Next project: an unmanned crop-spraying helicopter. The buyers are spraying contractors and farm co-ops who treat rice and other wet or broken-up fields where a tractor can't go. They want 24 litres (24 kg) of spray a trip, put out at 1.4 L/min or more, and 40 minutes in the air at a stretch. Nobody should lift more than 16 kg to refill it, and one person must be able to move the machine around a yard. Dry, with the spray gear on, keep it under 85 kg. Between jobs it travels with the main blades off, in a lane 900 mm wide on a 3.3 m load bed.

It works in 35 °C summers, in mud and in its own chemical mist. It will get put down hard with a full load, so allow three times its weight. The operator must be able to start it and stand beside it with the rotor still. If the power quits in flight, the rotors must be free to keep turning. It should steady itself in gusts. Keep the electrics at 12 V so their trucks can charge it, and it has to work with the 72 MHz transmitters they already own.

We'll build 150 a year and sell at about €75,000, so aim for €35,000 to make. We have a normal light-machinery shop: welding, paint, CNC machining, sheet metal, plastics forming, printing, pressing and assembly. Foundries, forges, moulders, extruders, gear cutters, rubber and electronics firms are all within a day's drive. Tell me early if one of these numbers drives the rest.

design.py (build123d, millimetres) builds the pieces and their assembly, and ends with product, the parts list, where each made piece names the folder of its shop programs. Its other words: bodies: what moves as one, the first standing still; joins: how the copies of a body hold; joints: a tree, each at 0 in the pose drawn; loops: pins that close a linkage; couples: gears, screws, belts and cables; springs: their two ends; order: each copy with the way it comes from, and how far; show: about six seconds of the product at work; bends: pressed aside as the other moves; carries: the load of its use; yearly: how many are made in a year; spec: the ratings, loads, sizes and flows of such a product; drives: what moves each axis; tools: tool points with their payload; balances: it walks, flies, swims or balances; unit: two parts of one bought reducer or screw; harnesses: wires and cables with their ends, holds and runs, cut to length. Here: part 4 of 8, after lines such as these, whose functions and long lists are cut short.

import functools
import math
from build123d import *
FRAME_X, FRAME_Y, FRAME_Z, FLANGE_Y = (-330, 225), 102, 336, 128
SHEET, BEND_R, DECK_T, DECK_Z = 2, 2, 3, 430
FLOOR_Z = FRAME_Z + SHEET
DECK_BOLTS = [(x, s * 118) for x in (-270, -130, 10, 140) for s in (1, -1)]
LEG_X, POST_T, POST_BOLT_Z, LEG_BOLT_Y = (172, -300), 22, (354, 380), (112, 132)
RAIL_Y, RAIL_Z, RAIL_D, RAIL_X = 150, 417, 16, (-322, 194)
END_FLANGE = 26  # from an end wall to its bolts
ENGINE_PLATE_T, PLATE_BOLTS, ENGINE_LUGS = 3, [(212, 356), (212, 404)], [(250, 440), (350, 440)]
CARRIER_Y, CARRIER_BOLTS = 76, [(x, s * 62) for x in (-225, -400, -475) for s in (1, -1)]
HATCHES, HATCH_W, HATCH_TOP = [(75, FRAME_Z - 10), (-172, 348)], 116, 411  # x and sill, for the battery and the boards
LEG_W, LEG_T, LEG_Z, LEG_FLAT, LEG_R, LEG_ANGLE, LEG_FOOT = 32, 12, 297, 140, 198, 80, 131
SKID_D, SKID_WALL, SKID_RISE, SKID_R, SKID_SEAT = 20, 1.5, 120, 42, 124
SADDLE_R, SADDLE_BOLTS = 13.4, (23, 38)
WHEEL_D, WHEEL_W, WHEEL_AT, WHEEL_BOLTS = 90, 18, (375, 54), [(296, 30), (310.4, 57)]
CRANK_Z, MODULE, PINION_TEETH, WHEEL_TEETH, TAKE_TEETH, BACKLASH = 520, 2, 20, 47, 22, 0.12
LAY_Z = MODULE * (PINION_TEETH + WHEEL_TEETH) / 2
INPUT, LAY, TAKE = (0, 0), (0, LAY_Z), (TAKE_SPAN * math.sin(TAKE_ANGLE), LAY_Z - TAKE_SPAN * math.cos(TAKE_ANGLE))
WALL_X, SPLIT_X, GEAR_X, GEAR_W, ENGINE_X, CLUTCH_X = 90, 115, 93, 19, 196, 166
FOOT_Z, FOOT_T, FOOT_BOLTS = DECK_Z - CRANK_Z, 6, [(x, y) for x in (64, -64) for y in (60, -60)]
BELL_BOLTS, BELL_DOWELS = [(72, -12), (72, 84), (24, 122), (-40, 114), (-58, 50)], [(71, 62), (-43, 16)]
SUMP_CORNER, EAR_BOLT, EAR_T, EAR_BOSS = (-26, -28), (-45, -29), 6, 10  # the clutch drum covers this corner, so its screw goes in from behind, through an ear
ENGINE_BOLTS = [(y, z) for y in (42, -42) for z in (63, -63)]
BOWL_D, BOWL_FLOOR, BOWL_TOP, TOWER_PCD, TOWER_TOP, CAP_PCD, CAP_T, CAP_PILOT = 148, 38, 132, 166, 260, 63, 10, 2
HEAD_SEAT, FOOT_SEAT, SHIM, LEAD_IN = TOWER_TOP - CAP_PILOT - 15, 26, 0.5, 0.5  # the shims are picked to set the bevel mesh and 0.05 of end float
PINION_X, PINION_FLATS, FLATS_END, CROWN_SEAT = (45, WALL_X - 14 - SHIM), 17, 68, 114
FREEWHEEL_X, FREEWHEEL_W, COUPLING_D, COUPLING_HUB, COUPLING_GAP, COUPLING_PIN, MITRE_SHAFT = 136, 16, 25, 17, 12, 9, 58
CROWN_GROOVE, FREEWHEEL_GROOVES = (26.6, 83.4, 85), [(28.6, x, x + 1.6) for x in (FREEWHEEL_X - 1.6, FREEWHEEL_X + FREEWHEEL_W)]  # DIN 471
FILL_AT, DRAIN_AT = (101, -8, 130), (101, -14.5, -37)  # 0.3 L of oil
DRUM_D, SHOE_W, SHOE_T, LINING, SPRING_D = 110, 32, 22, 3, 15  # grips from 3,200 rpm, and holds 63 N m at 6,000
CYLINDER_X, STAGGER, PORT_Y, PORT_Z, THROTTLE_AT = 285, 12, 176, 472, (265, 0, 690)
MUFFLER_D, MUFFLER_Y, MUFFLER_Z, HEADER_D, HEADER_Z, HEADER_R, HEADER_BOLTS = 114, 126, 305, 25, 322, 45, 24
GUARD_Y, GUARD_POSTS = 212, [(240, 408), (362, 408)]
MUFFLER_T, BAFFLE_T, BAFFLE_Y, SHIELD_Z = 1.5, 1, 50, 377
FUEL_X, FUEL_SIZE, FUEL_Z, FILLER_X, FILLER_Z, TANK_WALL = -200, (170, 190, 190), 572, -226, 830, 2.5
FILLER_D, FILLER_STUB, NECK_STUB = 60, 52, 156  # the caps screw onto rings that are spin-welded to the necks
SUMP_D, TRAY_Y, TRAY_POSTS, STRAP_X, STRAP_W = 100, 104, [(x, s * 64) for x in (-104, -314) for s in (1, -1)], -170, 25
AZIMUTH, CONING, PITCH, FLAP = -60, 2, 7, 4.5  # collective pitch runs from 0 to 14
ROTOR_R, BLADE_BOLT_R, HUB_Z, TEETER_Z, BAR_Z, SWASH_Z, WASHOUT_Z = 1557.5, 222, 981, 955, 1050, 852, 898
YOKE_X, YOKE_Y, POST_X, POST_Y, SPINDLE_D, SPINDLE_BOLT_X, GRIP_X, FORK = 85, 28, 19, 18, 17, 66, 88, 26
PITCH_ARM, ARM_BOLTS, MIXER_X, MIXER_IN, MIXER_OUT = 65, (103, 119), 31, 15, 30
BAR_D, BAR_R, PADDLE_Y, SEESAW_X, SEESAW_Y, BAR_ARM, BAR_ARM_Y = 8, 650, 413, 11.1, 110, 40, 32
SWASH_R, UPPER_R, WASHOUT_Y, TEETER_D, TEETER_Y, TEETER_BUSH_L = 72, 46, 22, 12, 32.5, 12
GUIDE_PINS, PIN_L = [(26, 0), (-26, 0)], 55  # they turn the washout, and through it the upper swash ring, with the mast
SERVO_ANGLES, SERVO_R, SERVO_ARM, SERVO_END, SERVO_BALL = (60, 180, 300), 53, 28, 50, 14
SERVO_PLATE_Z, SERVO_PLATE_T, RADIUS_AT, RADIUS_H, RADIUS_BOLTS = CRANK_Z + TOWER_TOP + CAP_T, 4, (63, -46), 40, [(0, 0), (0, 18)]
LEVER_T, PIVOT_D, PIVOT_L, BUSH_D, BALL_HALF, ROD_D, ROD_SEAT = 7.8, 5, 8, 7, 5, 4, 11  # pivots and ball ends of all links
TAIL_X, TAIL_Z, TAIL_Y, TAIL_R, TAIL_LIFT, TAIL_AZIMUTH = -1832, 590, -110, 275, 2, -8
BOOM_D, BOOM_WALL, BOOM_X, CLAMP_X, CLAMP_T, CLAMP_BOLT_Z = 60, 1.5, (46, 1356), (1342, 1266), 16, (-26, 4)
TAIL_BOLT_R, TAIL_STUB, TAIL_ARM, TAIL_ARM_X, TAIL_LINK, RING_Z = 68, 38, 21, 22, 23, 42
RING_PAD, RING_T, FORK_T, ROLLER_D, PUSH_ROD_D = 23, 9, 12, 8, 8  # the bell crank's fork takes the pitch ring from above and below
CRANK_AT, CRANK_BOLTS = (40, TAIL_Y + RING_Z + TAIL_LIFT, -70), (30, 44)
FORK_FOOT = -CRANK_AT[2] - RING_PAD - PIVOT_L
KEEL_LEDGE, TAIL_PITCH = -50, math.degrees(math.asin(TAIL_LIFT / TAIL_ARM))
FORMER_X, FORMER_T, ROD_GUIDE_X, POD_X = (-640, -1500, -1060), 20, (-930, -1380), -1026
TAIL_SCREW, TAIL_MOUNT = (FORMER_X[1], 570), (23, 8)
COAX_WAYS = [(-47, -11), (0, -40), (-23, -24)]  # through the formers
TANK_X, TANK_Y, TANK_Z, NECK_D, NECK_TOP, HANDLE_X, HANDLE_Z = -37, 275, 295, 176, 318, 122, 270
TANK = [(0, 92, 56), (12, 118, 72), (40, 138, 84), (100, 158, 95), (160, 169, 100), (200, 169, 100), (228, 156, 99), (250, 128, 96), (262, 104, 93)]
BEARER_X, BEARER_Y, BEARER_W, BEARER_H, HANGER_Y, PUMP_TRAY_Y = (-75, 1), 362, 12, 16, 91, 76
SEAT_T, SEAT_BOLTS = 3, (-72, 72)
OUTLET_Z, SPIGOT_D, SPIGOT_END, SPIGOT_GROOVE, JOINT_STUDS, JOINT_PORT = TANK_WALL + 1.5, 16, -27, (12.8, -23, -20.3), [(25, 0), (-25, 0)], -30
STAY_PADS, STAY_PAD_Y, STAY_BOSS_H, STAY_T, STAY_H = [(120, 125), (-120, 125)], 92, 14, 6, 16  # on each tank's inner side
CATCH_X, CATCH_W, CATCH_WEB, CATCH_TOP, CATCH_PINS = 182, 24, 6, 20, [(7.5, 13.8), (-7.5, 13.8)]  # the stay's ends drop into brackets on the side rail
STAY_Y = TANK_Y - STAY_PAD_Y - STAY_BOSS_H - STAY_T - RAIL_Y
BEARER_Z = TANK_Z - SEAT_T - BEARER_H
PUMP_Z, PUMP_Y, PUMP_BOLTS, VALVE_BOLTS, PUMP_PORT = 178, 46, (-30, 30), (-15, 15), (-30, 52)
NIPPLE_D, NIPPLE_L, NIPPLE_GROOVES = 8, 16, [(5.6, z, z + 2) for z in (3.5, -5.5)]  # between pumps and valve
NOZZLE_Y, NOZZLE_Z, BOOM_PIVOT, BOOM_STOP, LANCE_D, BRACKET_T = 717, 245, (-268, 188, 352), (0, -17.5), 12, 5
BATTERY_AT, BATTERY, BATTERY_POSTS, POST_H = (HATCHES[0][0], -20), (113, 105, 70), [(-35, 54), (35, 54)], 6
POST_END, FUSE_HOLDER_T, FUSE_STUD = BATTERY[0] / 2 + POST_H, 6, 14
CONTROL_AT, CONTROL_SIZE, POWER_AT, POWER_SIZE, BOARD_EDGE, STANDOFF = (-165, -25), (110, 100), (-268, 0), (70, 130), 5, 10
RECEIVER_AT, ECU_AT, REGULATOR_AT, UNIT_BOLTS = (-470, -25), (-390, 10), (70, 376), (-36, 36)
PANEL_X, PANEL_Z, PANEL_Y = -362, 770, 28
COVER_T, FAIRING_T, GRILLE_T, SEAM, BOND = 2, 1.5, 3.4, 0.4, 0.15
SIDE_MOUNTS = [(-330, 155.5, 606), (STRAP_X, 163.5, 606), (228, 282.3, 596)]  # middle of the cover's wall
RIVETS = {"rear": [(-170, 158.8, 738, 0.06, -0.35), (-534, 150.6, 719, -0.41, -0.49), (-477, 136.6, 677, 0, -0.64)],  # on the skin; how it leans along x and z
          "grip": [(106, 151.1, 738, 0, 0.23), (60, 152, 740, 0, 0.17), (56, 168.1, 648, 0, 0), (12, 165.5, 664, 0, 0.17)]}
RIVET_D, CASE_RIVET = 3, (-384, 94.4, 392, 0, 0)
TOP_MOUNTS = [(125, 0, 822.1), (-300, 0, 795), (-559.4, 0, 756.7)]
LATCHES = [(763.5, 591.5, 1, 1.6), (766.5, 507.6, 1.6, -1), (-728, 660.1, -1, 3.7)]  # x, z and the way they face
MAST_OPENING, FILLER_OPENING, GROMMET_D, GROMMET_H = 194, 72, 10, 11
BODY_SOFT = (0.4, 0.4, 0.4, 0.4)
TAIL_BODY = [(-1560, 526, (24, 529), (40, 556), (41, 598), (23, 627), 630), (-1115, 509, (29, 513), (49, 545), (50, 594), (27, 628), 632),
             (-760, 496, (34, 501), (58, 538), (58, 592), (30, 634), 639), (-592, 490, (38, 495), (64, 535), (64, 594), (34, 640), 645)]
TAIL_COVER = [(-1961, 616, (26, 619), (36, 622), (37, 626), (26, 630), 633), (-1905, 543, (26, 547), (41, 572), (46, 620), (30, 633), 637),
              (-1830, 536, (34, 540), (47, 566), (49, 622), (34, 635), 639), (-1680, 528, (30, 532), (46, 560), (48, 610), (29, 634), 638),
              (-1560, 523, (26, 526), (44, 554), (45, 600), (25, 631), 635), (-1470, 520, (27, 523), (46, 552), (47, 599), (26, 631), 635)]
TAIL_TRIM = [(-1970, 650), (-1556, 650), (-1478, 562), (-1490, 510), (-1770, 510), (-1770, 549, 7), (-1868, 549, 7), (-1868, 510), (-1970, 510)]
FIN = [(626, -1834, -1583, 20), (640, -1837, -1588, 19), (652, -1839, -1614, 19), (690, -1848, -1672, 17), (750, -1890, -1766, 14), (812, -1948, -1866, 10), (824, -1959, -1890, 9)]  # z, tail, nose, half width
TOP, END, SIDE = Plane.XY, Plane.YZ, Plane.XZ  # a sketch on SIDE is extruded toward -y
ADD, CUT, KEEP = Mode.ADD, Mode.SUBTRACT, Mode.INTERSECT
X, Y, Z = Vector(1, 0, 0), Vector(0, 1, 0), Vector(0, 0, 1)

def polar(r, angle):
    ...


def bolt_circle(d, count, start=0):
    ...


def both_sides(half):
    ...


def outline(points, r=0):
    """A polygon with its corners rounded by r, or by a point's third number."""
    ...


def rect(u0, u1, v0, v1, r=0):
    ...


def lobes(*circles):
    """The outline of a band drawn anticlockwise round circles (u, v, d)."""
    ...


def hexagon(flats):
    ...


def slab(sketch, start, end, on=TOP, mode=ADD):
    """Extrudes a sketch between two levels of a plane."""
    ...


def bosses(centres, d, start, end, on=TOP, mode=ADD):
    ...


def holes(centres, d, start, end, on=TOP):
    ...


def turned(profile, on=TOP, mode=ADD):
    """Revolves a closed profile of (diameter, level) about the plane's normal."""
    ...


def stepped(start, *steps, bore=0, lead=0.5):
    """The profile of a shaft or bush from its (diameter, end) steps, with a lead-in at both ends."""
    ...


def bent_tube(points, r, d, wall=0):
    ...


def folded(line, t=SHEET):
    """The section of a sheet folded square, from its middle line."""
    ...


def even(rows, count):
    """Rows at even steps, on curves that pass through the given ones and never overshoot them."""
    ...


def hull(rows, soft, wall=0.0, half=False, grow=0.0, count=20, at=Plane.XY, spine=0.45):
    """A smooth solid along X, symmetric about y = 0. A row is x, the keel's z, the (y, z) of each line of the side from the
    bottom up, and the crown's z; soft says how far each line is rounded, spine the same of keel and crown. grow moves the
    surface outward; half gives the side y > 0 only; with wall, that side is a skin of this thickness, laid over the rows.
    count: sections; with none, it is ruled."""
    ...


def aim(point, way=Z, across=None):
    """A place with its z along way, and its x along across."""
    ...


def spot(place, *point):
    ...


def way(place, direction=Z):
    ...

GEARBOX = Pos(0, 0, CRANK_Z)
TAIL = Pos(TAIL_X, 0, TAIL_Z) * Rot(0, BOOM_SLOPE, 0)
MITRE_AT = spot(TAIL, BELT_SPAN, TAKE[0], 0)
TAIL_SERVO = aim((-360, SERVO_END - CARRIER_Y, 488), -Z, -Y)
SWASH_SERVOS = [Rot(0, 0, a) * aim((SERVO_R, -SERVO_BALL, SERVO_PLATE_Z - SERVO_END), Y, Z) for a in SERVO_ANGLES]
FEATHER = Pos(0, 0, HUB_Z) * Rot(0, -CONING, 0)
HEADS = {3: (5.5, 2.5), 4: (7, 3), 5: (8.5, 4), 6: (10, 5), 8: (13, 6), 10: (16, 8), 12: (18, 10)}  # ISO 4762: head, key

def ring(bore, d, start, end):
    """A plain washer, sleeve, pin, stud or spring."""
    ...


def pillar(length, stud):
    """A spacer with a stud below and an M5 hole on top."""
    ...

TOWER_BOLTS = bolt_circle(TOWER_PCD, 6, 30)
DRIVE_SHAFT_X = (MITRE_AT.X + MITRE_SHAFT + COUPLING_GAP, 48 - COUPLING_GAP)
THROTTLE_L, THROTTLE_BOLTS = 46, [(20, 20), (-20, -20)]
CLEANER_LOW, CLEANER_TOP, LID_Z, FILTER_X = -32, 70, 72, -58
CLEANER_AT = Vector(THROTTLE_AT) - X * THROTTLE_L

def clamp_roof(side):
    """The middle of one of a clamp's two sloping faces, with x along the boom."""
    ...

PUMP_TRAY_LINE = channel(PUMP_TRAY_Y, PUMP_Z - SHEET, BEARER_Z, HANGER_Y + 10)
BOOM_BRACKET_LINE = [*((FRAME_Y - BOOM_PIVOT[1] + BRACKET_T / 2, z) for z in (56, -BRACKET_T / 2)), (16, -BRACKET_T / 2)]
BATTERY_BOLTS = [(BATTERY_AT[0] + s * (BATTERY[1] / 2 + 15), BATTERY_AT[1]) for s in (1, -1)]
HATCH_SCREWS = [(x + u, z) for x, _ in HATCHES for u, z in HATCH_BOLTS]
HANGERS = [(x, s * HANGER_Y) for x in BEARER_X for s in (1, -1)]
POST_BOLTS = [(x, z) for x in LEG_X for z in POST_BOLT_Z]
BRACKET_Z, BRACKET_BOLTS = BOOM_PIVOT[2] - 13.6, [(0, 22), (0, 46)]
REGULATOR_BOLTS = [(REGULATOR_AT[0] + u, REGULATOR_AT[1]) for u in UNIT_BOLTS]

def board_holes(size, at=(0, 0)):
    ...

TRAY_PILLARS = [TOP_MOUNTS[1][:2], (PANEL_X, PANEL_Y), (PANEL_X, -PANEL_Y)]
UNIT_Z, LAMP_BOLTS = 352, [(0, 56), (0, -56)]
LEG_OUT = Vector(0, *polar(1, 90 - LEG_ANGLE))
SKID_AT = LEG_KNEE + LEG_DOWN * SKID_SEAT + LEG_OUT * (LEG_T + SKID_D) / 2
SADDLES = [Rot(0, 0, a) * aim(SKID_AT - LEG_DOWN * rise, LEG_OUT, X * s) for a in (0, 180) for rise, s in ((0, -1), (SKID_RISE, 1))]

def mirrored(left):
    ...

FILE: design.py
@functools.cache
def make_left_tail_body():
    with BuildPart() as half:
        add(hull(TAIL_BODY, BODY_SOFT, FAIRING_T, count=10))
        holes([TAIL_SCREW], 6, -80, 0, SIDE)
    return half.part


def make_right_tail_body():
    return mirrored(make_left_tail_body())


@functools.cache
def make_left_tail_cover():
    with BuildPart() as half:
        add(hull(TAIL_COVER, BODY_SOFT, FAIRING_T))
        slab(outline(TAIL_TRIM), -80, 10, SIDE, KEEP)
        slab(lobes((TAIL_X, TAIL_Z, 20), (TAIL_X, 520, 20)), -80, 10, SIDE, CUT)
        holes([TAIL_SCREW], 6, -80, 0, SIDE)
        holes([TAIL_MOUNT], GROMMET_D, -80, 0, Plane(TAIL * SIDE.location))
    return half.part


def make_right_tail_cover():
    return mirrored(make_left_tail_cover())


def make_former(x):
    """Joins the tail body to the tube"""
    with BuildPart() as former:
        add(hull(TAIL_BODY, BODY_SOFT, grow=-BOND, count=10))
        slab(rect(-80, 80, 480, 660), x - FORMER_T / 2, x + FORMER_T / 2, END, KEEP)
        holes([(0, 0)], BOOM_D + 2 * BOND, 0, 1400, Plane(TAIL * END.location))
        holes([COAX_WAYS[FORMER_X.index(x)]], 12, 0, 1400, Plane(TAIL * END.location))
        if x == TAIL_SCREW[0]:
            for y in (-50, 18):
                holes([TAIL_SCREW], 3.2, y, y + 32, SIDE)
        elif x == FORMER_X[0]:
            holes([(0, 612)], 44, x - FORMER_T / 2, x + FORMER_T / 2, END)
    return former.part


def fin_body(inset):
    rows = [(z, tail + 2 * inset, (w - inset - 1, tail + 2 * inset + 3), (w - inset, tail + 0.3 * (nose - tail)), (0.55 * w - inset, nose - 6 * inset - 5), nose - 6 * inset) for z, tail, nose, w in FIN]
    return hull(rows[:-1] if inset else rows, (0.2, 0.45, 0.3), count=18, at=Plane((0, 0, 0), Z, X))


def make_fin():
    with BuildPart() as fin:
        add(fin_body(0))
        add(fin_body(2), mode=CUT)
        add(hull(TAIL_COVER, BODY_SOFT, grow=FAIRING_T + BOND), mode=CUT)
    return fin.part


PUSH_ROD = (spot(TAIL_SERVO, -SERVO_ARM, 0, SERVO_BALL), spot(TAIL, CRANK_AT[0], 0, CRANK_AT[2]))


def make_rod_guide(x):
    """Its eye closes round the rod, and is as much wider as the levers' arcs draw the rod aside."""
    front, rear = PUSH_ROD
    rod = front + (rear - front) * ((x - front.X) / (rear.X - front.X))
    with BuildPart() as guide:
        slab(outline([(-16, rod.Z + 22), (-16, rod.Z + 6), (-8, rod.Z - 8, 3), (8, rod.Z - 8, 3), (16, rod.Z + 6), (16, rod.Z + 22)]), x - 8, x + 8, END)
        slab(lobes((rod.Y, rod.Z, PUSH_ROD_D + 0.9), (rod.Y - 1, rod.Z, PUSH_ROD_D + 0.9)), x - 8, x + 8, END, CUT)
        add(hull(TAIL_BODY, BODY_SOFT, grow=FAIRING_T + 1.2 * BOND, count=10), mode=CUT)
    return guide.part


POD_Z, POD_BOLTS = 650, [(POD_X - 54, 0), (POD_X + 54, 0)]


def make_pod_bracket():
    with BuildPart() as bracket:
        slab(outline([(-44, 608), (-30, 608), (-24, 612), (24, 612), (30, 608), (44, 608), (44, POD_Z), (-44, POD_Z)], 2).moved(Pos(POD_X, 0)), -46, 46, SIDE)
        slab(rect(POD_X - 41, POD_X + 41, -36, 36), 600, POD_Z - 3, mode=CUT)
        slab(rect(POD_X - 62, POD_X + 62, -9, 9, 6), POD_Z - 10, POD_Z)
        holes([(POD_X + u, 632) for u in (-26, 0, 26)], 13, -46, 46, SIDE)
        holes(POD_BOLTS, 3.2, POD_Z - 10, POD_Z)
        add(hull(TAIL_BODY, BODY_SOFT, grow=FAIRING_T + BOND, count=10), mode=CUT)
    return bracket.part


def make_satellite_pod():
    with BuildPart() as pod:
        slab(rect(-64, 64, -46, 46, 30), 0, 4)
        loft([TOP.offset(z) * rect(-u, u, -v, v, r) for z, u, v, r in ((4, 48, 44, 24), (20, 43, 39, 22), (30, 28, 26, 16))])
        holes([(x - POD_X, y) for x, y in POD_BOLTS], 4.6, 0, 4)
    return pod.part


# Sprayer

def tank_body(inset):
    top, rings = TANK[-1][0], []
    levels = even(TANK, 14)
    for k, (z, a, b) in enumerate(levels):
        (z0, a0, b0), (z1, a1, b1) = levels[max(k - 1, 0)], levels[min(k + 1, 13)]
        points = []
        for angle in range(0, 360, 10):
            c, s = polar(1, angle)
            f = (abs(c) ** 3.2 + abs(s) ** 3.2) ** (-1 / 3.2)
            out = Vector(math.copysign(abs(c) ** 2.2, c) / a, math.copysign(abs(s) ** 2.2, s) / b).normalized()
            lean = out.dot(Vector((a1 - a0) * f * c, (b1 - b0) * f * s)) / (z1 - z0)
            points.append(Vector(a * f * c, b * f * s, z) - out * (inset * math.hypot(1, lean)))
        rings.append(Wire([Edge.make_spline(points, periodic=True, parameters=list(range(37)))]))
    with BuildPart() as body:
        add(Solid.make_loft(rings))
        if inset:
            slab(rect(-200, 200, -120, 120), inset, top - inset, mode=KEEP)
        bosses([(0, 0)], NECK_STUB - 2 * inset, top - 6, NECK_TOP + 6 - inset)
        loft([TOP.offset(z) * lobes((-HANDLE_X, 0, d), (HANDLE_X, 0, d)) for z, d in ((222, 64 - 2.15 * inset), (HANDLE_Z - inset, 26 - 1.36 * inset))])  # carries the handle
        for x, z in STAY_PADS:
            add(Solid.make_cone(25 - inset, 18 - 0.83 * inset, 36 - inset, Plane((x, 36 - STAY_PAD_Y, z), z_dir=-Y)))
    return body.part


def make_spray_tank():
    """12 litres."""
    with BuildPart() as tank:
        add(tank_body(0))
        add(tank_body(TANK_WALL), mode=CUT)
        split(bisect_by=TOP.offset(NECK_TOP), keep=Keep.BOTTOM)
        holes([(0, 0)], 20.5, 0, 5)
        holes([(HANDLE_X, 0), (-HANDLE_X, 0)], 9.5, HANDLE_Z - 5, HANDLE_Z)
    return tank.part


def make_tank_cap():
    with BuildPart() as cap:
        turned([(NECK_D, -29), (NECK_D + 16, -29), (NECK_D + 16, -26), (NECK_D + 7, -26), (NECK_D + 6, 1), (NECK_D + 2, 3), (3, 3), (3, 0), (NECK_D, 0)])
        with Locations((0, 0, -13)), PolarLocations(NECK_D / 2 + 4, 24):
            Box(6, 3, 26)  # grip ribs
    return cap.part


HANDLE_PATH = [(s * x, 0, z) for s in (1, -1) for x, z in [(HANDLE_X, -16), (HANDLE_X, 36), (88, 120)][::s]]
STAND_PATH = [(s * x, 0, z) for s in (1, -1) for x, z in [(120, -62), (92, 0)][::s]]
LANCE_PATH = [(0, 34, 0), (0, NOZZLE_Y - BOOM_PIVOT[1], 0), (0, NOZZLE_Y - BOOM_PIVOT[1], NOZZLE_Z - BOOM_PIVOT[2])]


def make_tank_handle():
    with BuildPart() as handle:
        bent_tube(HANDLE_PATH, 36, 8)
    return handle.part


def make_tank_stand():
    with BuildPart() as stand:
        bent_tube(STAND_PATH, 48, 16, 1.5)
        holes([(x - TANK_X, 0) for x in BEARER_X], 6.6, -10, 10, SIDE)
    return stand.part


def make_tank_outlet():
    """Its nut holds it in the tank's floor, and its spigot plugs into the joint under the seat."""
    with BuildPart() as outlet:
        turned(stepped(SPIGOT_END, (SPIGOT_D - 0.2, -12), (20, 0), (46, 4), bore=8, lead=1))
        add(ring(SPIGOT_GROOVE[0], SPIGOT_D, *SPIGOT_GROOVE[1:]), mode=CUT)
        holes([(0, 0)], 10, -7, 4)  # seat of the check valve, which keeps a lifted tank shut
    return outlet.part


def make_outlet_nut():
    with BuildPart() as nut:
        slab(hexagon(26), 0, 6)
        Hole(10)
    return nut.part


def make_tank_valve():
    with BuildPart() as valve:
        turned(stepped(-7, (10.1, 4), bore=6, lead=0.6))
    return valve.part


def make_tank_joint():
    with BuildPart() as joint:
        slab(lobes((*JOINT_STUDS[0], 12), (0, 0, 38), (*JOINT_STUDS[1], 12), (0, 0, 38)), -3, 0)
        turned([(0, 0), (38, 0), (38, -8), (24, -10), (24, JOINT_PORT - 8), (0, JOINT_PORT - 8)])
        bosses([(0, JOINT_PORT)], 14, 0, 26, SIDE)
        turned([(0, 0), (32, 0), (32, -6), (SPIGOT_D + 2, -6), (SPIGOT_D, -9), (SPIGOT_D, -21), (8, -21), (8, JOINT_PORT - 4), (0, JOINT_PORT - 4)], mode=CUT)
        holes([(0, JOINT_PORT)], 6, 0, 26, SIDE)
        holes(JOINT_STUDS, 5, -3, 0)
    return joint.part


def make_stay_boss():
    with BuildPart() as boss:
        turned([(0, 0), (32, 0), (32, 3), (20, 6), (16, STAY_BOSS_H), (6, STAY_BOSS_H), (6, 2), (0, 2)])
    return boss.part

def make_tank_stay():
    """Holds the tank at the height of its centre of mass, so that the outlet carries no load"""
    half = CATCH_X - CATCH_WEB / 2 - 0.4
    with BuildPart() as stay:
        slab(rect(-half, half, -STAY_H / 2, STAY_H / 2), 0, STAY_T)
        holes([(x, 0) for x, _ in STAY_PADS], 7, 0, STAY_T)
    return stay.part


def make_stay_bracket():
    """About the side rail; it has a slot on either side, and so serves both ends of a stay"""
    near, far, w = STAY_Y - 0.25, STAY_Y + STAY_T + 0.25, CATCH_W / 2
    slot = outline([(near, -20), (far, -20), (far, CATCH_TOP - 2), (far + 2, CATCH_TOP + 2), (near - 2, CATCH_TOP + 2), (near, CATCH_TOP - 2)])
    with BuildPart() as bracket:
        slab(outline([(-12, -12, 8), (25, -12, 2), (25, CATCH_TOP, 1), (-4.5, CATCH_TOP, 1), (-4.5, 10.5), (-12, 10.5, 7)]), -w, w, END)
        for x in (-w, CATCH_WEB / 2):
            slab(slot, x, x + w - CATCH_WEB / 2, END, CUT)
        holes([(0, 0)], RAIL_D + 0.2, -w, w, END)
        holes([(0, 0)], 5, 0, CATCH_TOP)
        holes(CATCH_PINS, 5.2, -25, 4.5, SIDE)
    return bracket.part


def make_tank_pin():
    with BuildPart() as pin:
        turned(stepped(-36, (5, 0), (8, 8), (15, 12), lead=0.7))
        with Locations((1.95, 0, -31)):
            Sphere(1)
    return pin.part


SEAT_SCREWS = [(x - TANK_X, v) for x in BEARER_X for v in SEAT_BOLTS]


def make_tank_seat():
    with BuildPart() as seat:
        slab(outline(both_sides([(90, 36), (50, 82), (-50, 82), (-90, 36)]), 12), 0, SEAT_T)
        holes([(0, 0)], 34, 0, SEAT_T)
        holes(JOINT_STUDS, 4, 0, SEAT_T)
        holes(SEAT_SCREWS, 5.5, 0, SEAT_T)
    return seat.part


def make_tank_bearer():
    with BuildPart() as bearer:
        slab(rect(-BEARER_W / 2, BEARER_W / 2, -BEARER_Y, BEARER_Y), 0, BEARER_H)
        holes([(0, HANGER_Y), (0, -HANGER_Y)], 6.6, 0, BEARER_H)
        holes([(0, s * TANK_Y + v) for s in (1, -1) for v in SEAT_BOLTS], 5, 0, BEARER_H)
        for y in (-BEARER_Y, BEARER_Y - 12):
            holes([(0, BEARER_H / 2)], 6, y, y + 12, SIDE)
    return bearer.part


def make_pump_tray():
    with BuildPart() as tray:
        slab(folded(PUMP_TRAY_LINE), -105, 61, END)
        holes([(TANK_X + 15 + u, s * PUMP_Y) for u in PUMP_BOLTS for s in (1, -1)] + [(TANK_X - 50, v) for v in VALVE_BOLTS], 4.5, PUMP_Z - SHEET, PUMP_Z)
        holes([(TANK_X - 15, 0)], 48, PUMP_Z - SHEET, PUMP_Z)  # centre nozzle
        holes([(TANK_X - 15, PUMP_Z + PUMP_PORT[1])], 32, -PUMP_TRAY_Y, PUMP_TRAY_Y, SIDE)  # suction hoses
        holes(HANGERS, 6.6, BEARER_Z - SHEET, BEARER_Z)
    return tray.part


def port_sockets(centre, face):
    deep = NIPPLE_L / 2 + 0.2
    for y in (-face, face - deep):
        holes([centre], NIPPLE_D, y, y + deep, SIDE)


def make_port_nipple():
    """Plugs into pump and valve; each O-ring is squeezed by a fifth"""
    with BuildPart() as nipple:
        turned(stepped(-NIPPLE_L / 2, (NIPPLE_D - 0.15, NIPPLE_L / 2), bore=3.5))
        add([ring(d, NIPPLE_D, start, end) for d, start, end in NIPPLE_GROOVES], mode=CUT)
    return nipple.part


def make_spray_pump():
    """It draws at the outer side of its head and delivers into the valve at the inner."""
    with BuildPart() as pump:
        slab(rect(-40, 40, -14, 14, 3), 0, 40)
        bosses([(0, 52)], 40, -20, 60, END)
        slab(rect(-22, 22, 30, 74, 6), -55, -20, END)
        holes([(u, 0) for u in PUMP_BOLTS], 4, 0, 10)
        holes([PUMP_PORT], 6, -22, 22, SIDE)
        port_sockets(PUMP_PORT, 22)
    return pump.part


def make_switch_valve():
    with BuildPart() as valve:
        slab(rect(-44, 14, -24, 24, 3), 38, 70)
        slab(rect(-44, -27, -22, 22, 3), 0, 38)
        bosses([(0, 56)], 28, 14, 70, END)  # motor
        holes([(-35, v) for v in VALVE_BOLTS], 4, 0, 10)
        bosses([(0, 0)], LANCE_D, 28, 38)
        holes([(0, 0)], 8, 28, 58)
        holes([(0, PUMP_PORT[1])], 6, -24, 24, SIDE)
        port_sockets((0, PUMP_PORT[1]), 24)
        holes([(y, PUMP_PORT[1]) for y in (12, -12)], 5, -44, 0, END)  # to the booms
    return valve.part


def make_nozzle():
    with BuildPart() as nozzle:
        turned([(LANCE_D, 10), (20, 10), (20, -2), (38, -6), (40, -22), (24, -24), (24, -32), (10, -34), (8, -38), (1.5, -38), (1.5, -30), (8, -26), (8, 0), (LANCE_D, 0)])
    return nozzle.part


def make_boom_bracket():
    with BuildPart() as bracket:
        slab(folded(BOOM_BRACKET_LINE, BRACKET_T), -16, 16, END)
        holes([(0, 0)], 8.4, -BRACKET_T, 0)
        holes([BOOM_STOP], 5.5, -BRACKET_T, 0)
        holes(BRACKET_BOLTS, 6.6, 0, 100, SIDE)
    return bracket.part


def make_boom_knuckle():
    """Its two lugs meet the head of the stop screw."""
    lug = HEADS[5][0] / 2
    with BuildPart() as knuckle:
        slab(outline([(12, 58), (-12, 58), (-12, 16, 3.5), (-22, 11, 2), (-22, lug), (-12, lug, 3.5), (-12, -12, 11.9), (lug, -12, 3.5), (lug, -22), (12, -22, 2)]), -12, 12)
        holes([(0, 0)], 8.1, -12, 12)
        holes([(0, 0)], LANCE_D + 0.1, -58, -LANCE_PATH[0][1], SIDE)
        holes([(0, 0)], 7, -40, -17, SIDE)
        holes([(22, 0)], 7, 0, 12, END)  # hose port
    return knuckle.part


def make_spray_boom():
    with BuildPart() as boom:
        bent_tube(LANCE_PATH, 30, LANCE_D, 1)
    return boom.part


# Electrics

def circuit_board(size):
    with BuildPart() as board:
        slab(rect(-size[0] / 2, size[0] / 2, -size[1] / 2, size[1] / 2), 0, 1.6)
        holes(board_holes(size), 3.2, 0, 1.6)
    return board.part


def make_flight_control_board():
    return circuit_board(CONTROL_SIZE)


def make_power_board():
    return circuit_board(POWER_SIZE)


def make_gel_mount():
    """Four of them carry the flight control board at 44 Hz, and keep three quarters of the engine's 100 Hz from its gyros"""
    with BuildPart() as mount:
        turned(stepped(-8, (3, 0), (8, STANDOFF - SHEET), (3, STANDOFF - SHEET + 8), lead=0.3))
    return mount.part


def make_fuse_holder():
    with BuildPart() as holder:
        slab(rect(-21, 21, -11, 11, 4), 0, FUSE_HOLDER_T)
        Hole(2.7)
    return holder.part


def make_battery():
    with BuildPart() as battery:
        slab(rect(-BATTERY[1] / 2, BATTERY[1] / 2, 0, BATTERY[2], 3), -BATTERY[0] / 2, BATTERY[0] / 2, END)
        bosses(BATTERY_POSTS, 12, 0, POST_END, END)
        holes(BATTERY_POSTS[1:], 5, POST_END - 8, POST_END, END)
    return battery.part


def cased_unit(width, high, fins=0):
    with BuildPart() as unit:
        slab(rect(-width / 2, width / 2, -29, 29, 5), 0, high)
        slab(rect(-9, 9, -42, 42, 5), 0, 3)
        holes([(0, v) for v in UNIT_BOLTS], 4.6, 0, 3)
        if fins:
            with GridLocations(7, 0, fins, 1), Locations((0, 0, high)):
                Box(4, 60, 20, mode=CUT)
    return unit.part


def make_warning_lamp():
    with BuildPart() as lamp:
        slab(rect(-24, 24, -64, 64, 8), 0, 3)
        loft([TOP.offset(z) * rect(-u, u, -v, v, 8) for z, u, v in ((3, 24, 50), (26, 18, 42))])
        holes(LAMP_BOLTS, 4.6, 0, 3)
    return lamp.part


def make_switch_panel():
    with BuildPart() as panel:
        slab(rect(-28, 28, -38, 38, 6), 0, SHEET)
        holes([(0, PANEL_Y), (0, -PANEL_Y)], 5.5, 0, SHEET)
        holes([(0, 0)], 16.2, 0, SHEET)
    return panel.part


def make_main_switch():
    with BuildPart() as switch:
        turned(stepped(-32, (28, 0), (16, 10), (15, 26)))
        slab(rect(-7, 7, -2.5, 2.5, 2), 26, 42)
    return switch.part


def make_switch_nut():
    with BuildPart() as nut:
        slab(hexagon(20), 0, 4)
        Hole(8)
    return nut.part


# Places of the copies

def row(centres, level, on=TOP, sign=1, place=Location()):
    """Places on a level of a plane, with z along its normal or against it."""
    return [place * aim(on.from_local_coords((u, v, level)), on.z_dir * sign, on.x_dir) for u, v in centres]


def flanks(centres, y, sign=1, place=Location()):
    """Places at (x, z) on the left and then on the right side, with z pointing outward, or inward if sign is -1."""
    return row(centres, -y, SIDE, -sign, place) + row(centres, y, SIDE, sign, place)


def rivet_seats(rivets, side=1):
    return [aim((x, side * y, z), (dx, side, dz)) for x, y, z, dx, dz in rivets]


def rivet_holes(seats, d=RIVET_D):
    add([Solid.make_cylinder(d / 2, 11, Plane(seat).offset(-10)) for seat in seats], mode=CUT)


COVER_RIVETS = RIVETS["rear"] + RIVETS["grip"]
CASE_RIVETS = rivet_seats([CASE_RIVET]) + rivet_seats([CASE_RIVET], -1)


def each(places, *within):
    return [place * one for place in places for one in within]


def placed(piece, places):
    return [place * piece for place in places]


HOME, FLIP, ALONG_X, TO_X = Location(), Rot(180, 0, 0), aim((0, 0, 0), X, Z), END.location
HALF_TURNS = [HOME, Rot(0, 0, 180)]
LEGS = [Pos(x, 0, 0) for x in LEG_X]
END_WALLS = [Pos(LEG_X[0] + END_FLANGE, 0, 0) * Rot(0, 0, 90), Pos(LEG_X[1] - END_FLANGE, 0, 0) * Rot(0, 0, -90)]
SKIDS = [aim((0, s * SKID_AT.Y, SKID_AT.Z), (0, -LEG_OUT.Y, -s * LEG_OUT.Z), X) for s in (1, -1)]
WHEELS = each(SKIDS, Pos(WHEEL_AT))
SKID_BOLTS = {d: [p for skid, s in zip(SKIDS, (-1, 1)) for p in row(centres, s * 13, TOP, s, skid)] for d, centres in ((5, WHEEL_BOLTS), (6, [WHEEL_AT]))}

CRANK_LINE, LAY_LINE = GEARBOX * ALONG_X, GEARBOX * Pos(0, *LAY) * ALONG_X
TAKE_LINE = GEARBOX * aim((0, *TAKE), X, (0, -TAKE[0], LAY_Z - TAKE[1]))
COUPLINGS = [TAKE_LINE * Pos(0, 0, x) for x in (DRIVE_SHAFT_X[1] + COUPLING_GAP / 2, DRIVE_SHAFT_X[0] - COUPLING_GAP / 2)]
OIL_PORTS = [GEARBOX * Pos(FILL_AT), GEARBOX * Pos(DRAIN_AT) * FLIP]
CLUTCH = CRANK_LINE * Pos(0, 0, CLUTCH_X)
SHOES = [CLUTCH * Rot(0, 0, angle) for angle in (60, 180, 300)]
PORTS = [Pos(CYLINDER_X, 0, PORT_Z) * turn * Pos(0, PORT_Y, 0) for turn in HALF_TURNS]
MUFFLER = Pos(CYLINDER_X, 0, MUFFLER_Z) * SIDE.location

ROTOR = Rot(0, 0, AZIMUTH)
ROTOR_SIDES = each([ROTOR], *HALF_TURNS)
TEETER, BAR, SWASH = (ROTOR * Pos(0, 0, z) for z in (TEETER_Z, BAR_Z, SWASH_Z))
BAR_SIDES = each([BAR], *HALF_TURNS)
YOKE = TEETER * Rot(0, FLAP, 0)
FEATHERS = each(each([YOKE * Pos(0, 0, -TEETER_Z)], *HALF_TURNS), FEATHER)
MIXER_BALL = 0.1 + LEVER_T + BALL_HALF
PITCHES = [PITCH + s * FLAP * (MIXER_X - MIXER_BALL) / PITCH_ARM for s in (1, -1)]  # the blade that flaps down takes more pitch
SPINDLES = each(FEATHERS, TO_X)
BLADES = [feather * Rot(-pitch, 0, 0) for feather, pitch in zip(FEATHERS, PITCHES)]
SPINDLE_BOLTS = each(FEATHERS, aim((SPINDLE_BOLT_X, -YOKE_Y, 0), -Y))
MIXERS = [blade * Pos(MIXER_X, -PITCH_ARM, 0) * Rot(pitch, 0, 0) * aim((0, 0, 0), -X, Y) for blade, pitch in zip(BLADES, PITCHES)]
WASHOUT_ARMS = each(ROTOR_SIDES, aim((0, WASHOUT_Y, WASHOUT_Z), Y, X))
WASHOUT_LINKS = each(ROTOR_SIDES, aim((-UPPER_R, 0, WASHOUT_Z), -Y, -Z))
RADIUS_POST = Pos(*RADIUS_AT, SERVO_PLATE_Z + SERVO_PLATE_T)
SERVOS = SWASH_SERVOS + [TAIL_SERVO]
SERVO_OUTPUTS = SWASH_SERVOS + [TAIL_SERVO * Rot(0, 0, 90)]

TAIL_LINE = TAIL * aim((0, 0, 0), Y, X) * Rot(0, 0, TAIL_AZIMUTH)
MITRE_LINE = aim((MITRE_AT.X, 0, MITRE_AT.Z), Y, X)
TAIL_HUB = TAIL_LINE * Pos(0, 0, TAIL_Y)
TAIL_SIDES = each([TAIL_HUB], *HALF_TURNS)
TAIL_BLADES = each(TAIL_SIDES, Rot(-TAIL_PITCH, 0, 0))
TAIL_PIN = spot(Rot(-TAIL_PITCH, 0, 0), TAIL_ARM_X, -TAIL_ARM, 0)
SLIDER_PIN = Vector(TAIL_ARM_X, -TAIL_ARM, TAIL_LINK + TAIL_LIFT)
PITCH_RING = TAIL * aim((0, CRANK_AT[1], 0), Y, -Z)
BELL_CRANK = TAIL * Pos(CRANK_AT)
FORK_PINS = each(each([PITCH_RING], *HALF_TURNS), aim((RING_PAD, 0, 0), X))
CLAMPS = [TAIL * Pos(x, 0, 0) * TO_X for x in CLAMP_X]
CLAMP_TIES = [CLAMPS[1] * clamp_roof(side) for side in (1, -1)]

# Each rod as the places of its two balls; z points toward the head of the ball's screw.
RODS = {
    "Servo rod": [(servo * Pos(0, SERVO_ARM, SERVO_BALL), Rot(0, 0, a) * aim((SWASH_R, 0, SWASH_Z), X)) for servo, a in zip(SWASH_SERVOS, SERVO_ANGLES)],
    "Pitch rod": [(side * aim((0, -UPPER_R, SWASH_Z), -Y), mixer * Pos(MIXER_IN, 0, MIXER_BALL)) for side, mixer in zip(ROTOR_SIDES, MIXERS)],
    "Seesaw rod": [(side * aim((SEESAW_X + BALL_HALF, -PITCH_ARM - MIXER_OUT, 0), X), mixer * Pos(-MIXER_OUT, 0, MIXER_BALL)) for side, mixer in zip(BAR_SIDES, MIXERS)],
    "Paddle rod": [(arm * aim((BAR_ARM, 0, 0.1 - BALL_HALF), -Z), side * aim((BAR_ARM, 0, 0), -Y)) for arm, side in zip(WASHOUT_ARMS, BAR_SIDES)],
    "Tail push rod": [(SERVO_OUTPUTS[3] * Pos(0, SERVO_ARM, SERVO_BALL), BELL_CRANK * aim((0, -CRANK_AT[1], 0), Y))],
    "Radius rod": [(RADIUS_POST * aim((4 + BALL_HALF, 0, RADIUS_H), X), aim((SWASH_R, 0, SWASH_Z - 18), X))],
}
PAIRS = [pair for pairs in RODS.values() for pair in pairs]
STUB_ENDS = list(zip(each(ROTOR_SIDES, aim((-UPPER_R, 0, SWASH_Z), -X)), WASHOUT_LINKS))
BALL_ENDS = [end for a, b in PAIRS for end in ((a, b), (b, a))] + STUB_ENDS
BALLS = [ball for ball, _ in BALL_ENDS]


def eye_place(ball, toward):
    along = (toward.position - ball.position).normalized()
    return aim(ball.position, way(ball) - along * way(ball).dot(along), along)


def rod_seat(kind):
    """From a ball to its rod: the stout tail push rod butts against the rod end, the others screw into it."""
    return 20 if kind == "Tail push rod" else ROD_SEAT


def rod_length(kind):
    a, b = RODS[kind][0]
    return round((b.position - a.position).length - 2 * rod_seat(kind), 1 if kind == "Tail push rod" else None)


def make_link_rod(kind):
    return ring(0, ROD_D, 0, rod_length(kind))


def make_tail_push_rod():
    length = rod_length("Tail push rod")
    with BuildPart() as rod:
        bosses([(0, 0)], PUSH_ROD_D, 0, length)
        for z in (0, length - 12):
            holes([(0, 0)], ROD_D, z, z + 12)
    return rod.part


def rod_places(kind):
    return [eye_place(a, b) * TO_X * Pos(0, 0, rod_seat(kind)) for a, b in RODS[kind]]


PIVOTS = (WASHOUT_ARMS + each(WASHOUT_LINKS, Pos(0, 0, -PIVOT_L / 2)) + MIXERS + each(BAR_SIDES, aim((SEESAW_X, 0, 0), X))
          + each(TAIL_SIDES, aim(TAIL_PIN, X)) + each(TAIL_SIDES, aim(SLIDER_PIN, X)) + FORK_PINS)
LEVERS = [(f"{name}-{k}", f"{body} {k}") for name, body in (("Washout arm", "washout arm"), ("Washout link", "washout link"), ("Mixing lever", "mixer")) for k in (1, 2)]
LEVERS += [("Centre hub-1", "mast")] * 2 + [(f"Tail link-{k}", f"tail link {k}") for k in (1, 2, 1, 2)]
# Each pivot bush: its place, the copy that it is pressed into, that copy's body.
BUSHES = ([(pivot, *lever) for pivot, lever in zip(PIVOTS, LEVERS)] + [(BELL_CRANK * Pos(0, 0, z), "Bell crank-1", "bell crank") for z in (FORK_FOOT, -PIVOT_L / 2)]
          + [(place, "Washout base-1", "washout") for place in row(GUIDE_PINS, WASHOUT_Z + 10 - PIVOT_L, place=ROTOR)])

LEFT, RIGHT = Pos(0, SEAM, 0), Pos(0, -SEAM, 0)
LATCH_SEATS = [aim((x, 0, z), (nx, 0, nz), (nz, 0, -nx)) for x, z, nx, nz in LATCHES]
SIDE_SEATS = [flanks([(x, z)], y + SEAM) for x, y, z in SIDE_MOUNTS]
REAR_MOUNT = round(TOP_MOUNTS[2][2] - CLAMPS[1].position.Z, 1)
TOP_SEATS = [Pos(TOP_MOUNTS[0]), Pos(TOP_MOUNTS[1]), TAIL * Pos(CLAMP_X[1], 0, REAR_MOUNT)]
GUARD_FOOT = FRAME_Y + ENGINE_PLATE_T + MUFFLER_T
PILLARS = {  # their feet, and their length
    "Tray pillar": (row(TRAY_POSTS, DECK_Z + SHEET), FUEL_Z - DECK_Z - 2 * SHEET),
    "Guard pillar": (flanks(GUARD_POSTS, GUARD_FOOT), GUARD_Y - GUARD_FOOT),
    "Panel pillar": (row(TRAY_PILLARS[1:], FUEL_Z), PANEL_Z - FUEL_Z),
    **{name: (flanks([(x, z)], foot), y + SEAM - GROMMET_H / 2 - foot)
       for name, (x, y, z), foot in zip(("Rear side pillar", "Middle side pillar", "Front side pillar"), SIDE_MOUNTS, (TRAY_Y, TRAY_Y + SHEET, 30))},
    "Front top pillar": (row([TOP_MOUNTS[0][:2]], CLEANER_AT.Z + LID_Z + 3), TOP_MOUNTS[0][2] - GROMMET_H / 2 - CLEANER_AT.Z - LID_Z - 3),
    "Middle top pillar": (row([TOP_MOUNTS[1][:2]], FUEL_Z), TOP_MOUNTS[1][2] - GROMMET_H / 2 - FUEL_Z),
    "Rear top pillar": ([TAIL * Pos(CLAMP_X[1], 0, 44)], REAR_MOUNT - 44 - GROMMET_H / 2),
}


def stud_of(name):
    return 8 if name == "Front side pillar" else 5


def make_pillar(name):
    return pillar(PILLARS[name][1], stud_of(name))


TANKS = [Pos(TANK_X, 0, TANK_Z) * turn * Pos(0, TANK_Y, 0) for turn in HALF_TURNS]
CATCHES = each(TANKS, *(Pos(s * CATCH_X, RAIL_Y - TANK_Y, RAIL_Z - TANK_Z) for s in (1, -1)))
BOOMS = [Pos(BOOM_PIVOT[0], 0, BOOM_PIVOT[2]) * turn * Pos(0, BOOM_PIVOT[1], 0) for turn in HALF_TURNS]
BRACKETS = each(BOOMS, Pos(0, 0, BRACKET_Z - BOOM_PIVOT[2]))
BRACKET_SCREWS = flanks([(BOOM_PIVOT[0] + x, BRACKET_Z + z) for x, z in BRACKET_BOLTS], FRAME_Y + BRACKET_T)
PUMPS = [Pos(TANK_X + 15, s * PUMP_Y, PUMP_Z) for s in (1, -1)]
VALVE = Pos(TANK_X - 15, 0, PUMP_Z)
BATTERY_PLACE = Pos(*BATTERY_AT, FLOOR_Z) * Rot(0, 0, -90)
MINUS_POST, PLUS_POST = (spot(BATTERY_PLACE, POST_END, y, z) for y, z in BATTERY_POSTS)


def behind(places, grip):
    """The nuts of bolts that pass through this grip."""
    return each(places, Pos(0, 0, -grip) * FLIP)


AT = {
    # Frame and landing gear
    "Box frame": [HOME],
    "Frame end": END_WALLS,
    "Window grommet": END_WALLS,
    "Window seal": [END_WALLS[0] * SIDE.offset(-SHEET - 1.5).location],
    "Hatch": row([(x, 0) for x, _ in HATCHES], FRAME_Y, SIDE),
    "Hatch clinch nut": row(HATCH_SCREWS, FRAME_Y - SHEET, SIDE, -1),
    "Hatch screw": row(HATCH_SCREWS, FRAME_Y + SHEET, SIDE),
    "Deck": [Pos(0, 0, DECK_Z - DECK_T)],
    "Flange clinch nut": row(DECK_BOLTS, DECK_Z - DECK_T - SHEET, sign=-1) + row(BATTERY_BOLTS, FRAME_Z, sign=-1),
    "Wall clinch nut": flanks(POST_BOLTS, FRAME_Y - 2 * SHEET, -1),
    "Deck clinch nut": row(FOOT_BOLTS + CARRIER_BOLTS, DECK_Z - DECK_T, sign=-1),
    "Regulator clinch nut": row(REGULATOR_BOLTS, SHEET - FRAME_Y, SIDE),
    "Deck screw": row(DECK_BOLTS, DECK_Z),
    "Leg post": each(LEGS, *HALF_TURNS),
    "Post bolt": flanks(POST_BOLTS, 122),
    "Side rail": [Pos(0, s * RAIL_Y, RAIL_Z) * TO_X for s in (1, -1)],
    "Rail plug": [aim((x, s * RAIL_Y, RAIL_Z), X * x) for x in RAIL_X for s in (1, -1)],
    "Rail set screw": flanks([(x, RAIL_Z) for x in LEG_X], RAIL_Y + RAIL_D / 2 + 8),
    "Leg": LEGS,
    "Leg bolt": each(LEGS, *row([(0, s * y) for y in LEG_BOLT_Y for s in (1, -1)], LEG_Z - LEG_T / 2, sign=-1)),
    "Skid": SKIDS,
    "Skid saddle": each(LEGS, *SADDLES),
    "Saddle screw": each(each(LEGS, *SADDLES), *row([(0, v) for v in SADDLE_BOLTS], 5 - SKID_D / 2)),
    "Skid screw": each(each(LEGS, *SADDLES), Pos(0, 0, SADDLE_R)),
    "Wheel plate": each(SKIDS, Pos(0, 0, SKID_D / 2), Pos(0, 0, -SKID_D / 2 - 3)),
    "Wheel plate bolt": SKID_BOLTS[5],
    "Wheel plate nut": behind(SKID_BOLTS[5], 26),
    "Wheel": WHEELS,
    "Axle sleeve": WHEELS,
    "Axle bolt": SKID_BOLTS[6],
    "Axle nut": behind(SKID_BOLTS[6], 26),
    # Gearbox and clutch
    "Gearcase": [GEARBOX],
    "Foot bolt": row(FOOT_BOLTS, DECK_Z + FOOT_T),
    "Plug ring": OIL_PORTS,
    "Filler plug": [OIL_PORTS[0] * Pos(0, 0, 1)],
    "Drain plug": [OIL_PORTS[1] * Pos(0, 0, 1)],
    "Clutch housing": [GEARBOX],
    "Housing screw": row(BELL_BOLTS, SPLIT_X + 5, END, place=GEARBOX) + row([EAR_BOLT], SPLIT_X - EAR_T, END, -1, GEARBOX),
    "Housing dowel": row(BELL_DOWELS, SPLIT_X - 7.5, END, place=GEARBOX),
    "Mast tower": [GEARBOX],
    "Tower screw": row(TOWER_BOLTS, CRANK_Z + BOWL_TOP + 6),
    "Bearing cap": [GEARBOX * Pos(0, 0, TOWER_TOP)],
    "Cap screw": row(bolt_circle(CAP_PCD, 6, 30), SERVO_PLATE_Z + SERVO_PLATE_T),
    "Mast": [GEARBOX * ROTOR],
    "Mast key": [GEARBOX * ROTOR * Pos(10, 0, 86)],
    "Crown wheel": [GEARBOX * Pos(0, 0, LAY_Z) * ROTOR],
    "Crown shim": [GEARBOX * Pos(0, 0, CROWN_SEAT - SHIM)],
    "Crown circlip": [GEARBOX * ROTOR * Pos(0, 0, CROWN_GROOVE[2] - 1.5)],
    "Mast shim": [GEARBOX * Pos(0, 0, FOOT_SEAT - SHIM)],
    "Mast foot bearing inner ring": [GEARBOX * Pos(0, 0, FOOT_SEAT)],
    "Mast foot bearing outer ring": [GEARBOX * Pos(0, 0, FOOT_SEAT)],
    "Mast head bearing inner ring": [GEARBOX * Pos(0, 0, HEAD_SEAT)],
    "Mast head bearing outer ring": [GEARBOX * Pos(0, 0, HEAD_SEAT)],
    "Mast seal": [GEARBOX * Pos(0, 0, TOWER_TOP + 8) * FLIP],
    "Layshaft": [LAY_LINE],
    "Bevel pinion": [LAY_LINE],
    "Pinion shim": [LAY_LINE * Pos(0, 0, PINION_X[1])],
    "Pinion washer": [LAY_LINE * Pos(0, 0, PINION_X[0]) * FLIP],
    "Pinion bolt": [LAY_LINE * Pos(0, 0, PINION_X[0] - 4) * FLIP],
    "Lay gear": [LAY_LINE * Pos(0, 0, GEAR_X)],
    "Lay rear bearing inner ring": [LAY_LINE * Pos(0, 0, WALL_X - 14)],
    "Lay rear bearing outer ring": [LAY_LINE * Pos(0, 0, WALL_X - 14)],
    "Lay front bearing inner ring": [LAY_LINE * Pos(0, 0, SPLIT_X)],
    "Lay front bearing outer ring": [LAY_LINE * Pos(0, 0, SPLIT_X)],
    "Input shaft": [CRANK_LINE],
    "Input pinion": [CRANK_LINE * Pos(0, 0, GEAR_X)],
    "Input rear bearing inner ring": [CRANK_LINE * Pos(0, 0, WALL_X - 9)],
    "Input rear bearing outer ring": [CRANK_LINE * Pos(0, 0, WALL_X - 9)],
    "Input front bearing inner ring": [CRANK_LINE * Pos(0, 0, SPLIT_X)],
    "Input front bearing outer ring": [CRANK_LINE * Pos(0, 0, SPLIT_X)],
    "Input seal": [CRANK_LINE * Pos(0, 0, SPLIT_X + 16.5) * FLIP],
    "Tail output shaft": [TAKE_LINE],
    "Tail pinion": [TAKE_LINE * Pos(0, 0, GEAR_X)],
    "Output bearing inner ring": [TAKE_LINE * Pos(0, 0, x) for x in (WALL_X - 8, SPLIT_X)],
    "Output bearing outer ring": [TAKE_LINE * Pos(0, 0, x) for x in (WALL_X - 8, SPLIT_X)],
    "Output seal": [TAKE_LINE * Pos(0, 0, WALL_X - 15.5)],
    "Gear key": [LAY_LINE * Pos(6.5, 0, GEAR_X + 1), CRANK_LINE * Pos(5.5, 0, GEAR_X)],
    "Tail pinion key": [TAKE_LINE * Pos(4.5, 0, GEAR_X)],
    "Freewheel inner ring": [CRANK_LINE * Pos(0, 0, FREEWHEEL_X)],
    "Freewheel outer ring": [CRANK_LINE * Pos(0, 0, FREEWHEEL_X)],
    "Freewheel key": [CRANK_LINE * Pos(11, 0, FREEWHEEL_X + 1)],
    "Freewheel circlip": [CRANK_LINE * Pos(0, 0, start + 0.05) for _, start, _ in FREEWHEEL_GROOVES],
    "Clutch drum": [CLUTCH],
    "Clutch hub": [CLUTCH],
    "Clutch key": [CLUTCH * Pos(6.5, 0, 2)],
    "Clutch washer": [CLUTCH * FLIP],
    "Clutch bolt": [CLUTCH * Pos(0, 0, -2) * FLIP],
    "Clutch shoe": SHOES,
    "Clutch lining": SHOES,
    "Shoe bolt": each(SHOES, aim((19, 0, SHOE_T / 2), X)),
    "Clutch spring": each(SHOES, aim((24, 0, SHOE_T / 2), X)),
    # Engine, cooling, exhaust and fuel
    "Engine": [GEARBOX],
    "Crankshaft": [CRANK_LINE],
    "Engine bolt": row(ENGINE_BOLTS, ENGINE_X + 10, END, place=GEARBOX),
    "Engine plate": row([(0, 0)], -FRAME_Y - ENGINE_PLATE_T, SIDE) + row([(0, 0)], FRAME_Y, SIDE),
    "Engine plate bolt": flanks(PLATE_BOLTS + ENGINE_LUGS, FRAME_Y + ENGINE_PLATE_T),
    "Engine plate nut": flanks(PLATE_BOLTS, FRAME_Y - SHEET, -1),
    "Throttle body": [Pos(THROTTLE_AT)],
    "Throttle valve": [Pos(THROTTLE_AT) * Pos(-THROTTLE_L / 2, 0, 0)],
    "Air cleaner case": [Pos(CLEANER_AT)],
    "Throttle screw": row(THROTTLE_BOLTS, -3, END, -1, Pos(CLEANER_AT)),
    "Air filter": [Pos(CLEANER_AT) * TO_X * Pos(0, 0, FILTER_X)],

    "Lid gasket": [Pos(CLEANER_AT + Z * (CLEANER_TOP - 0.5))],
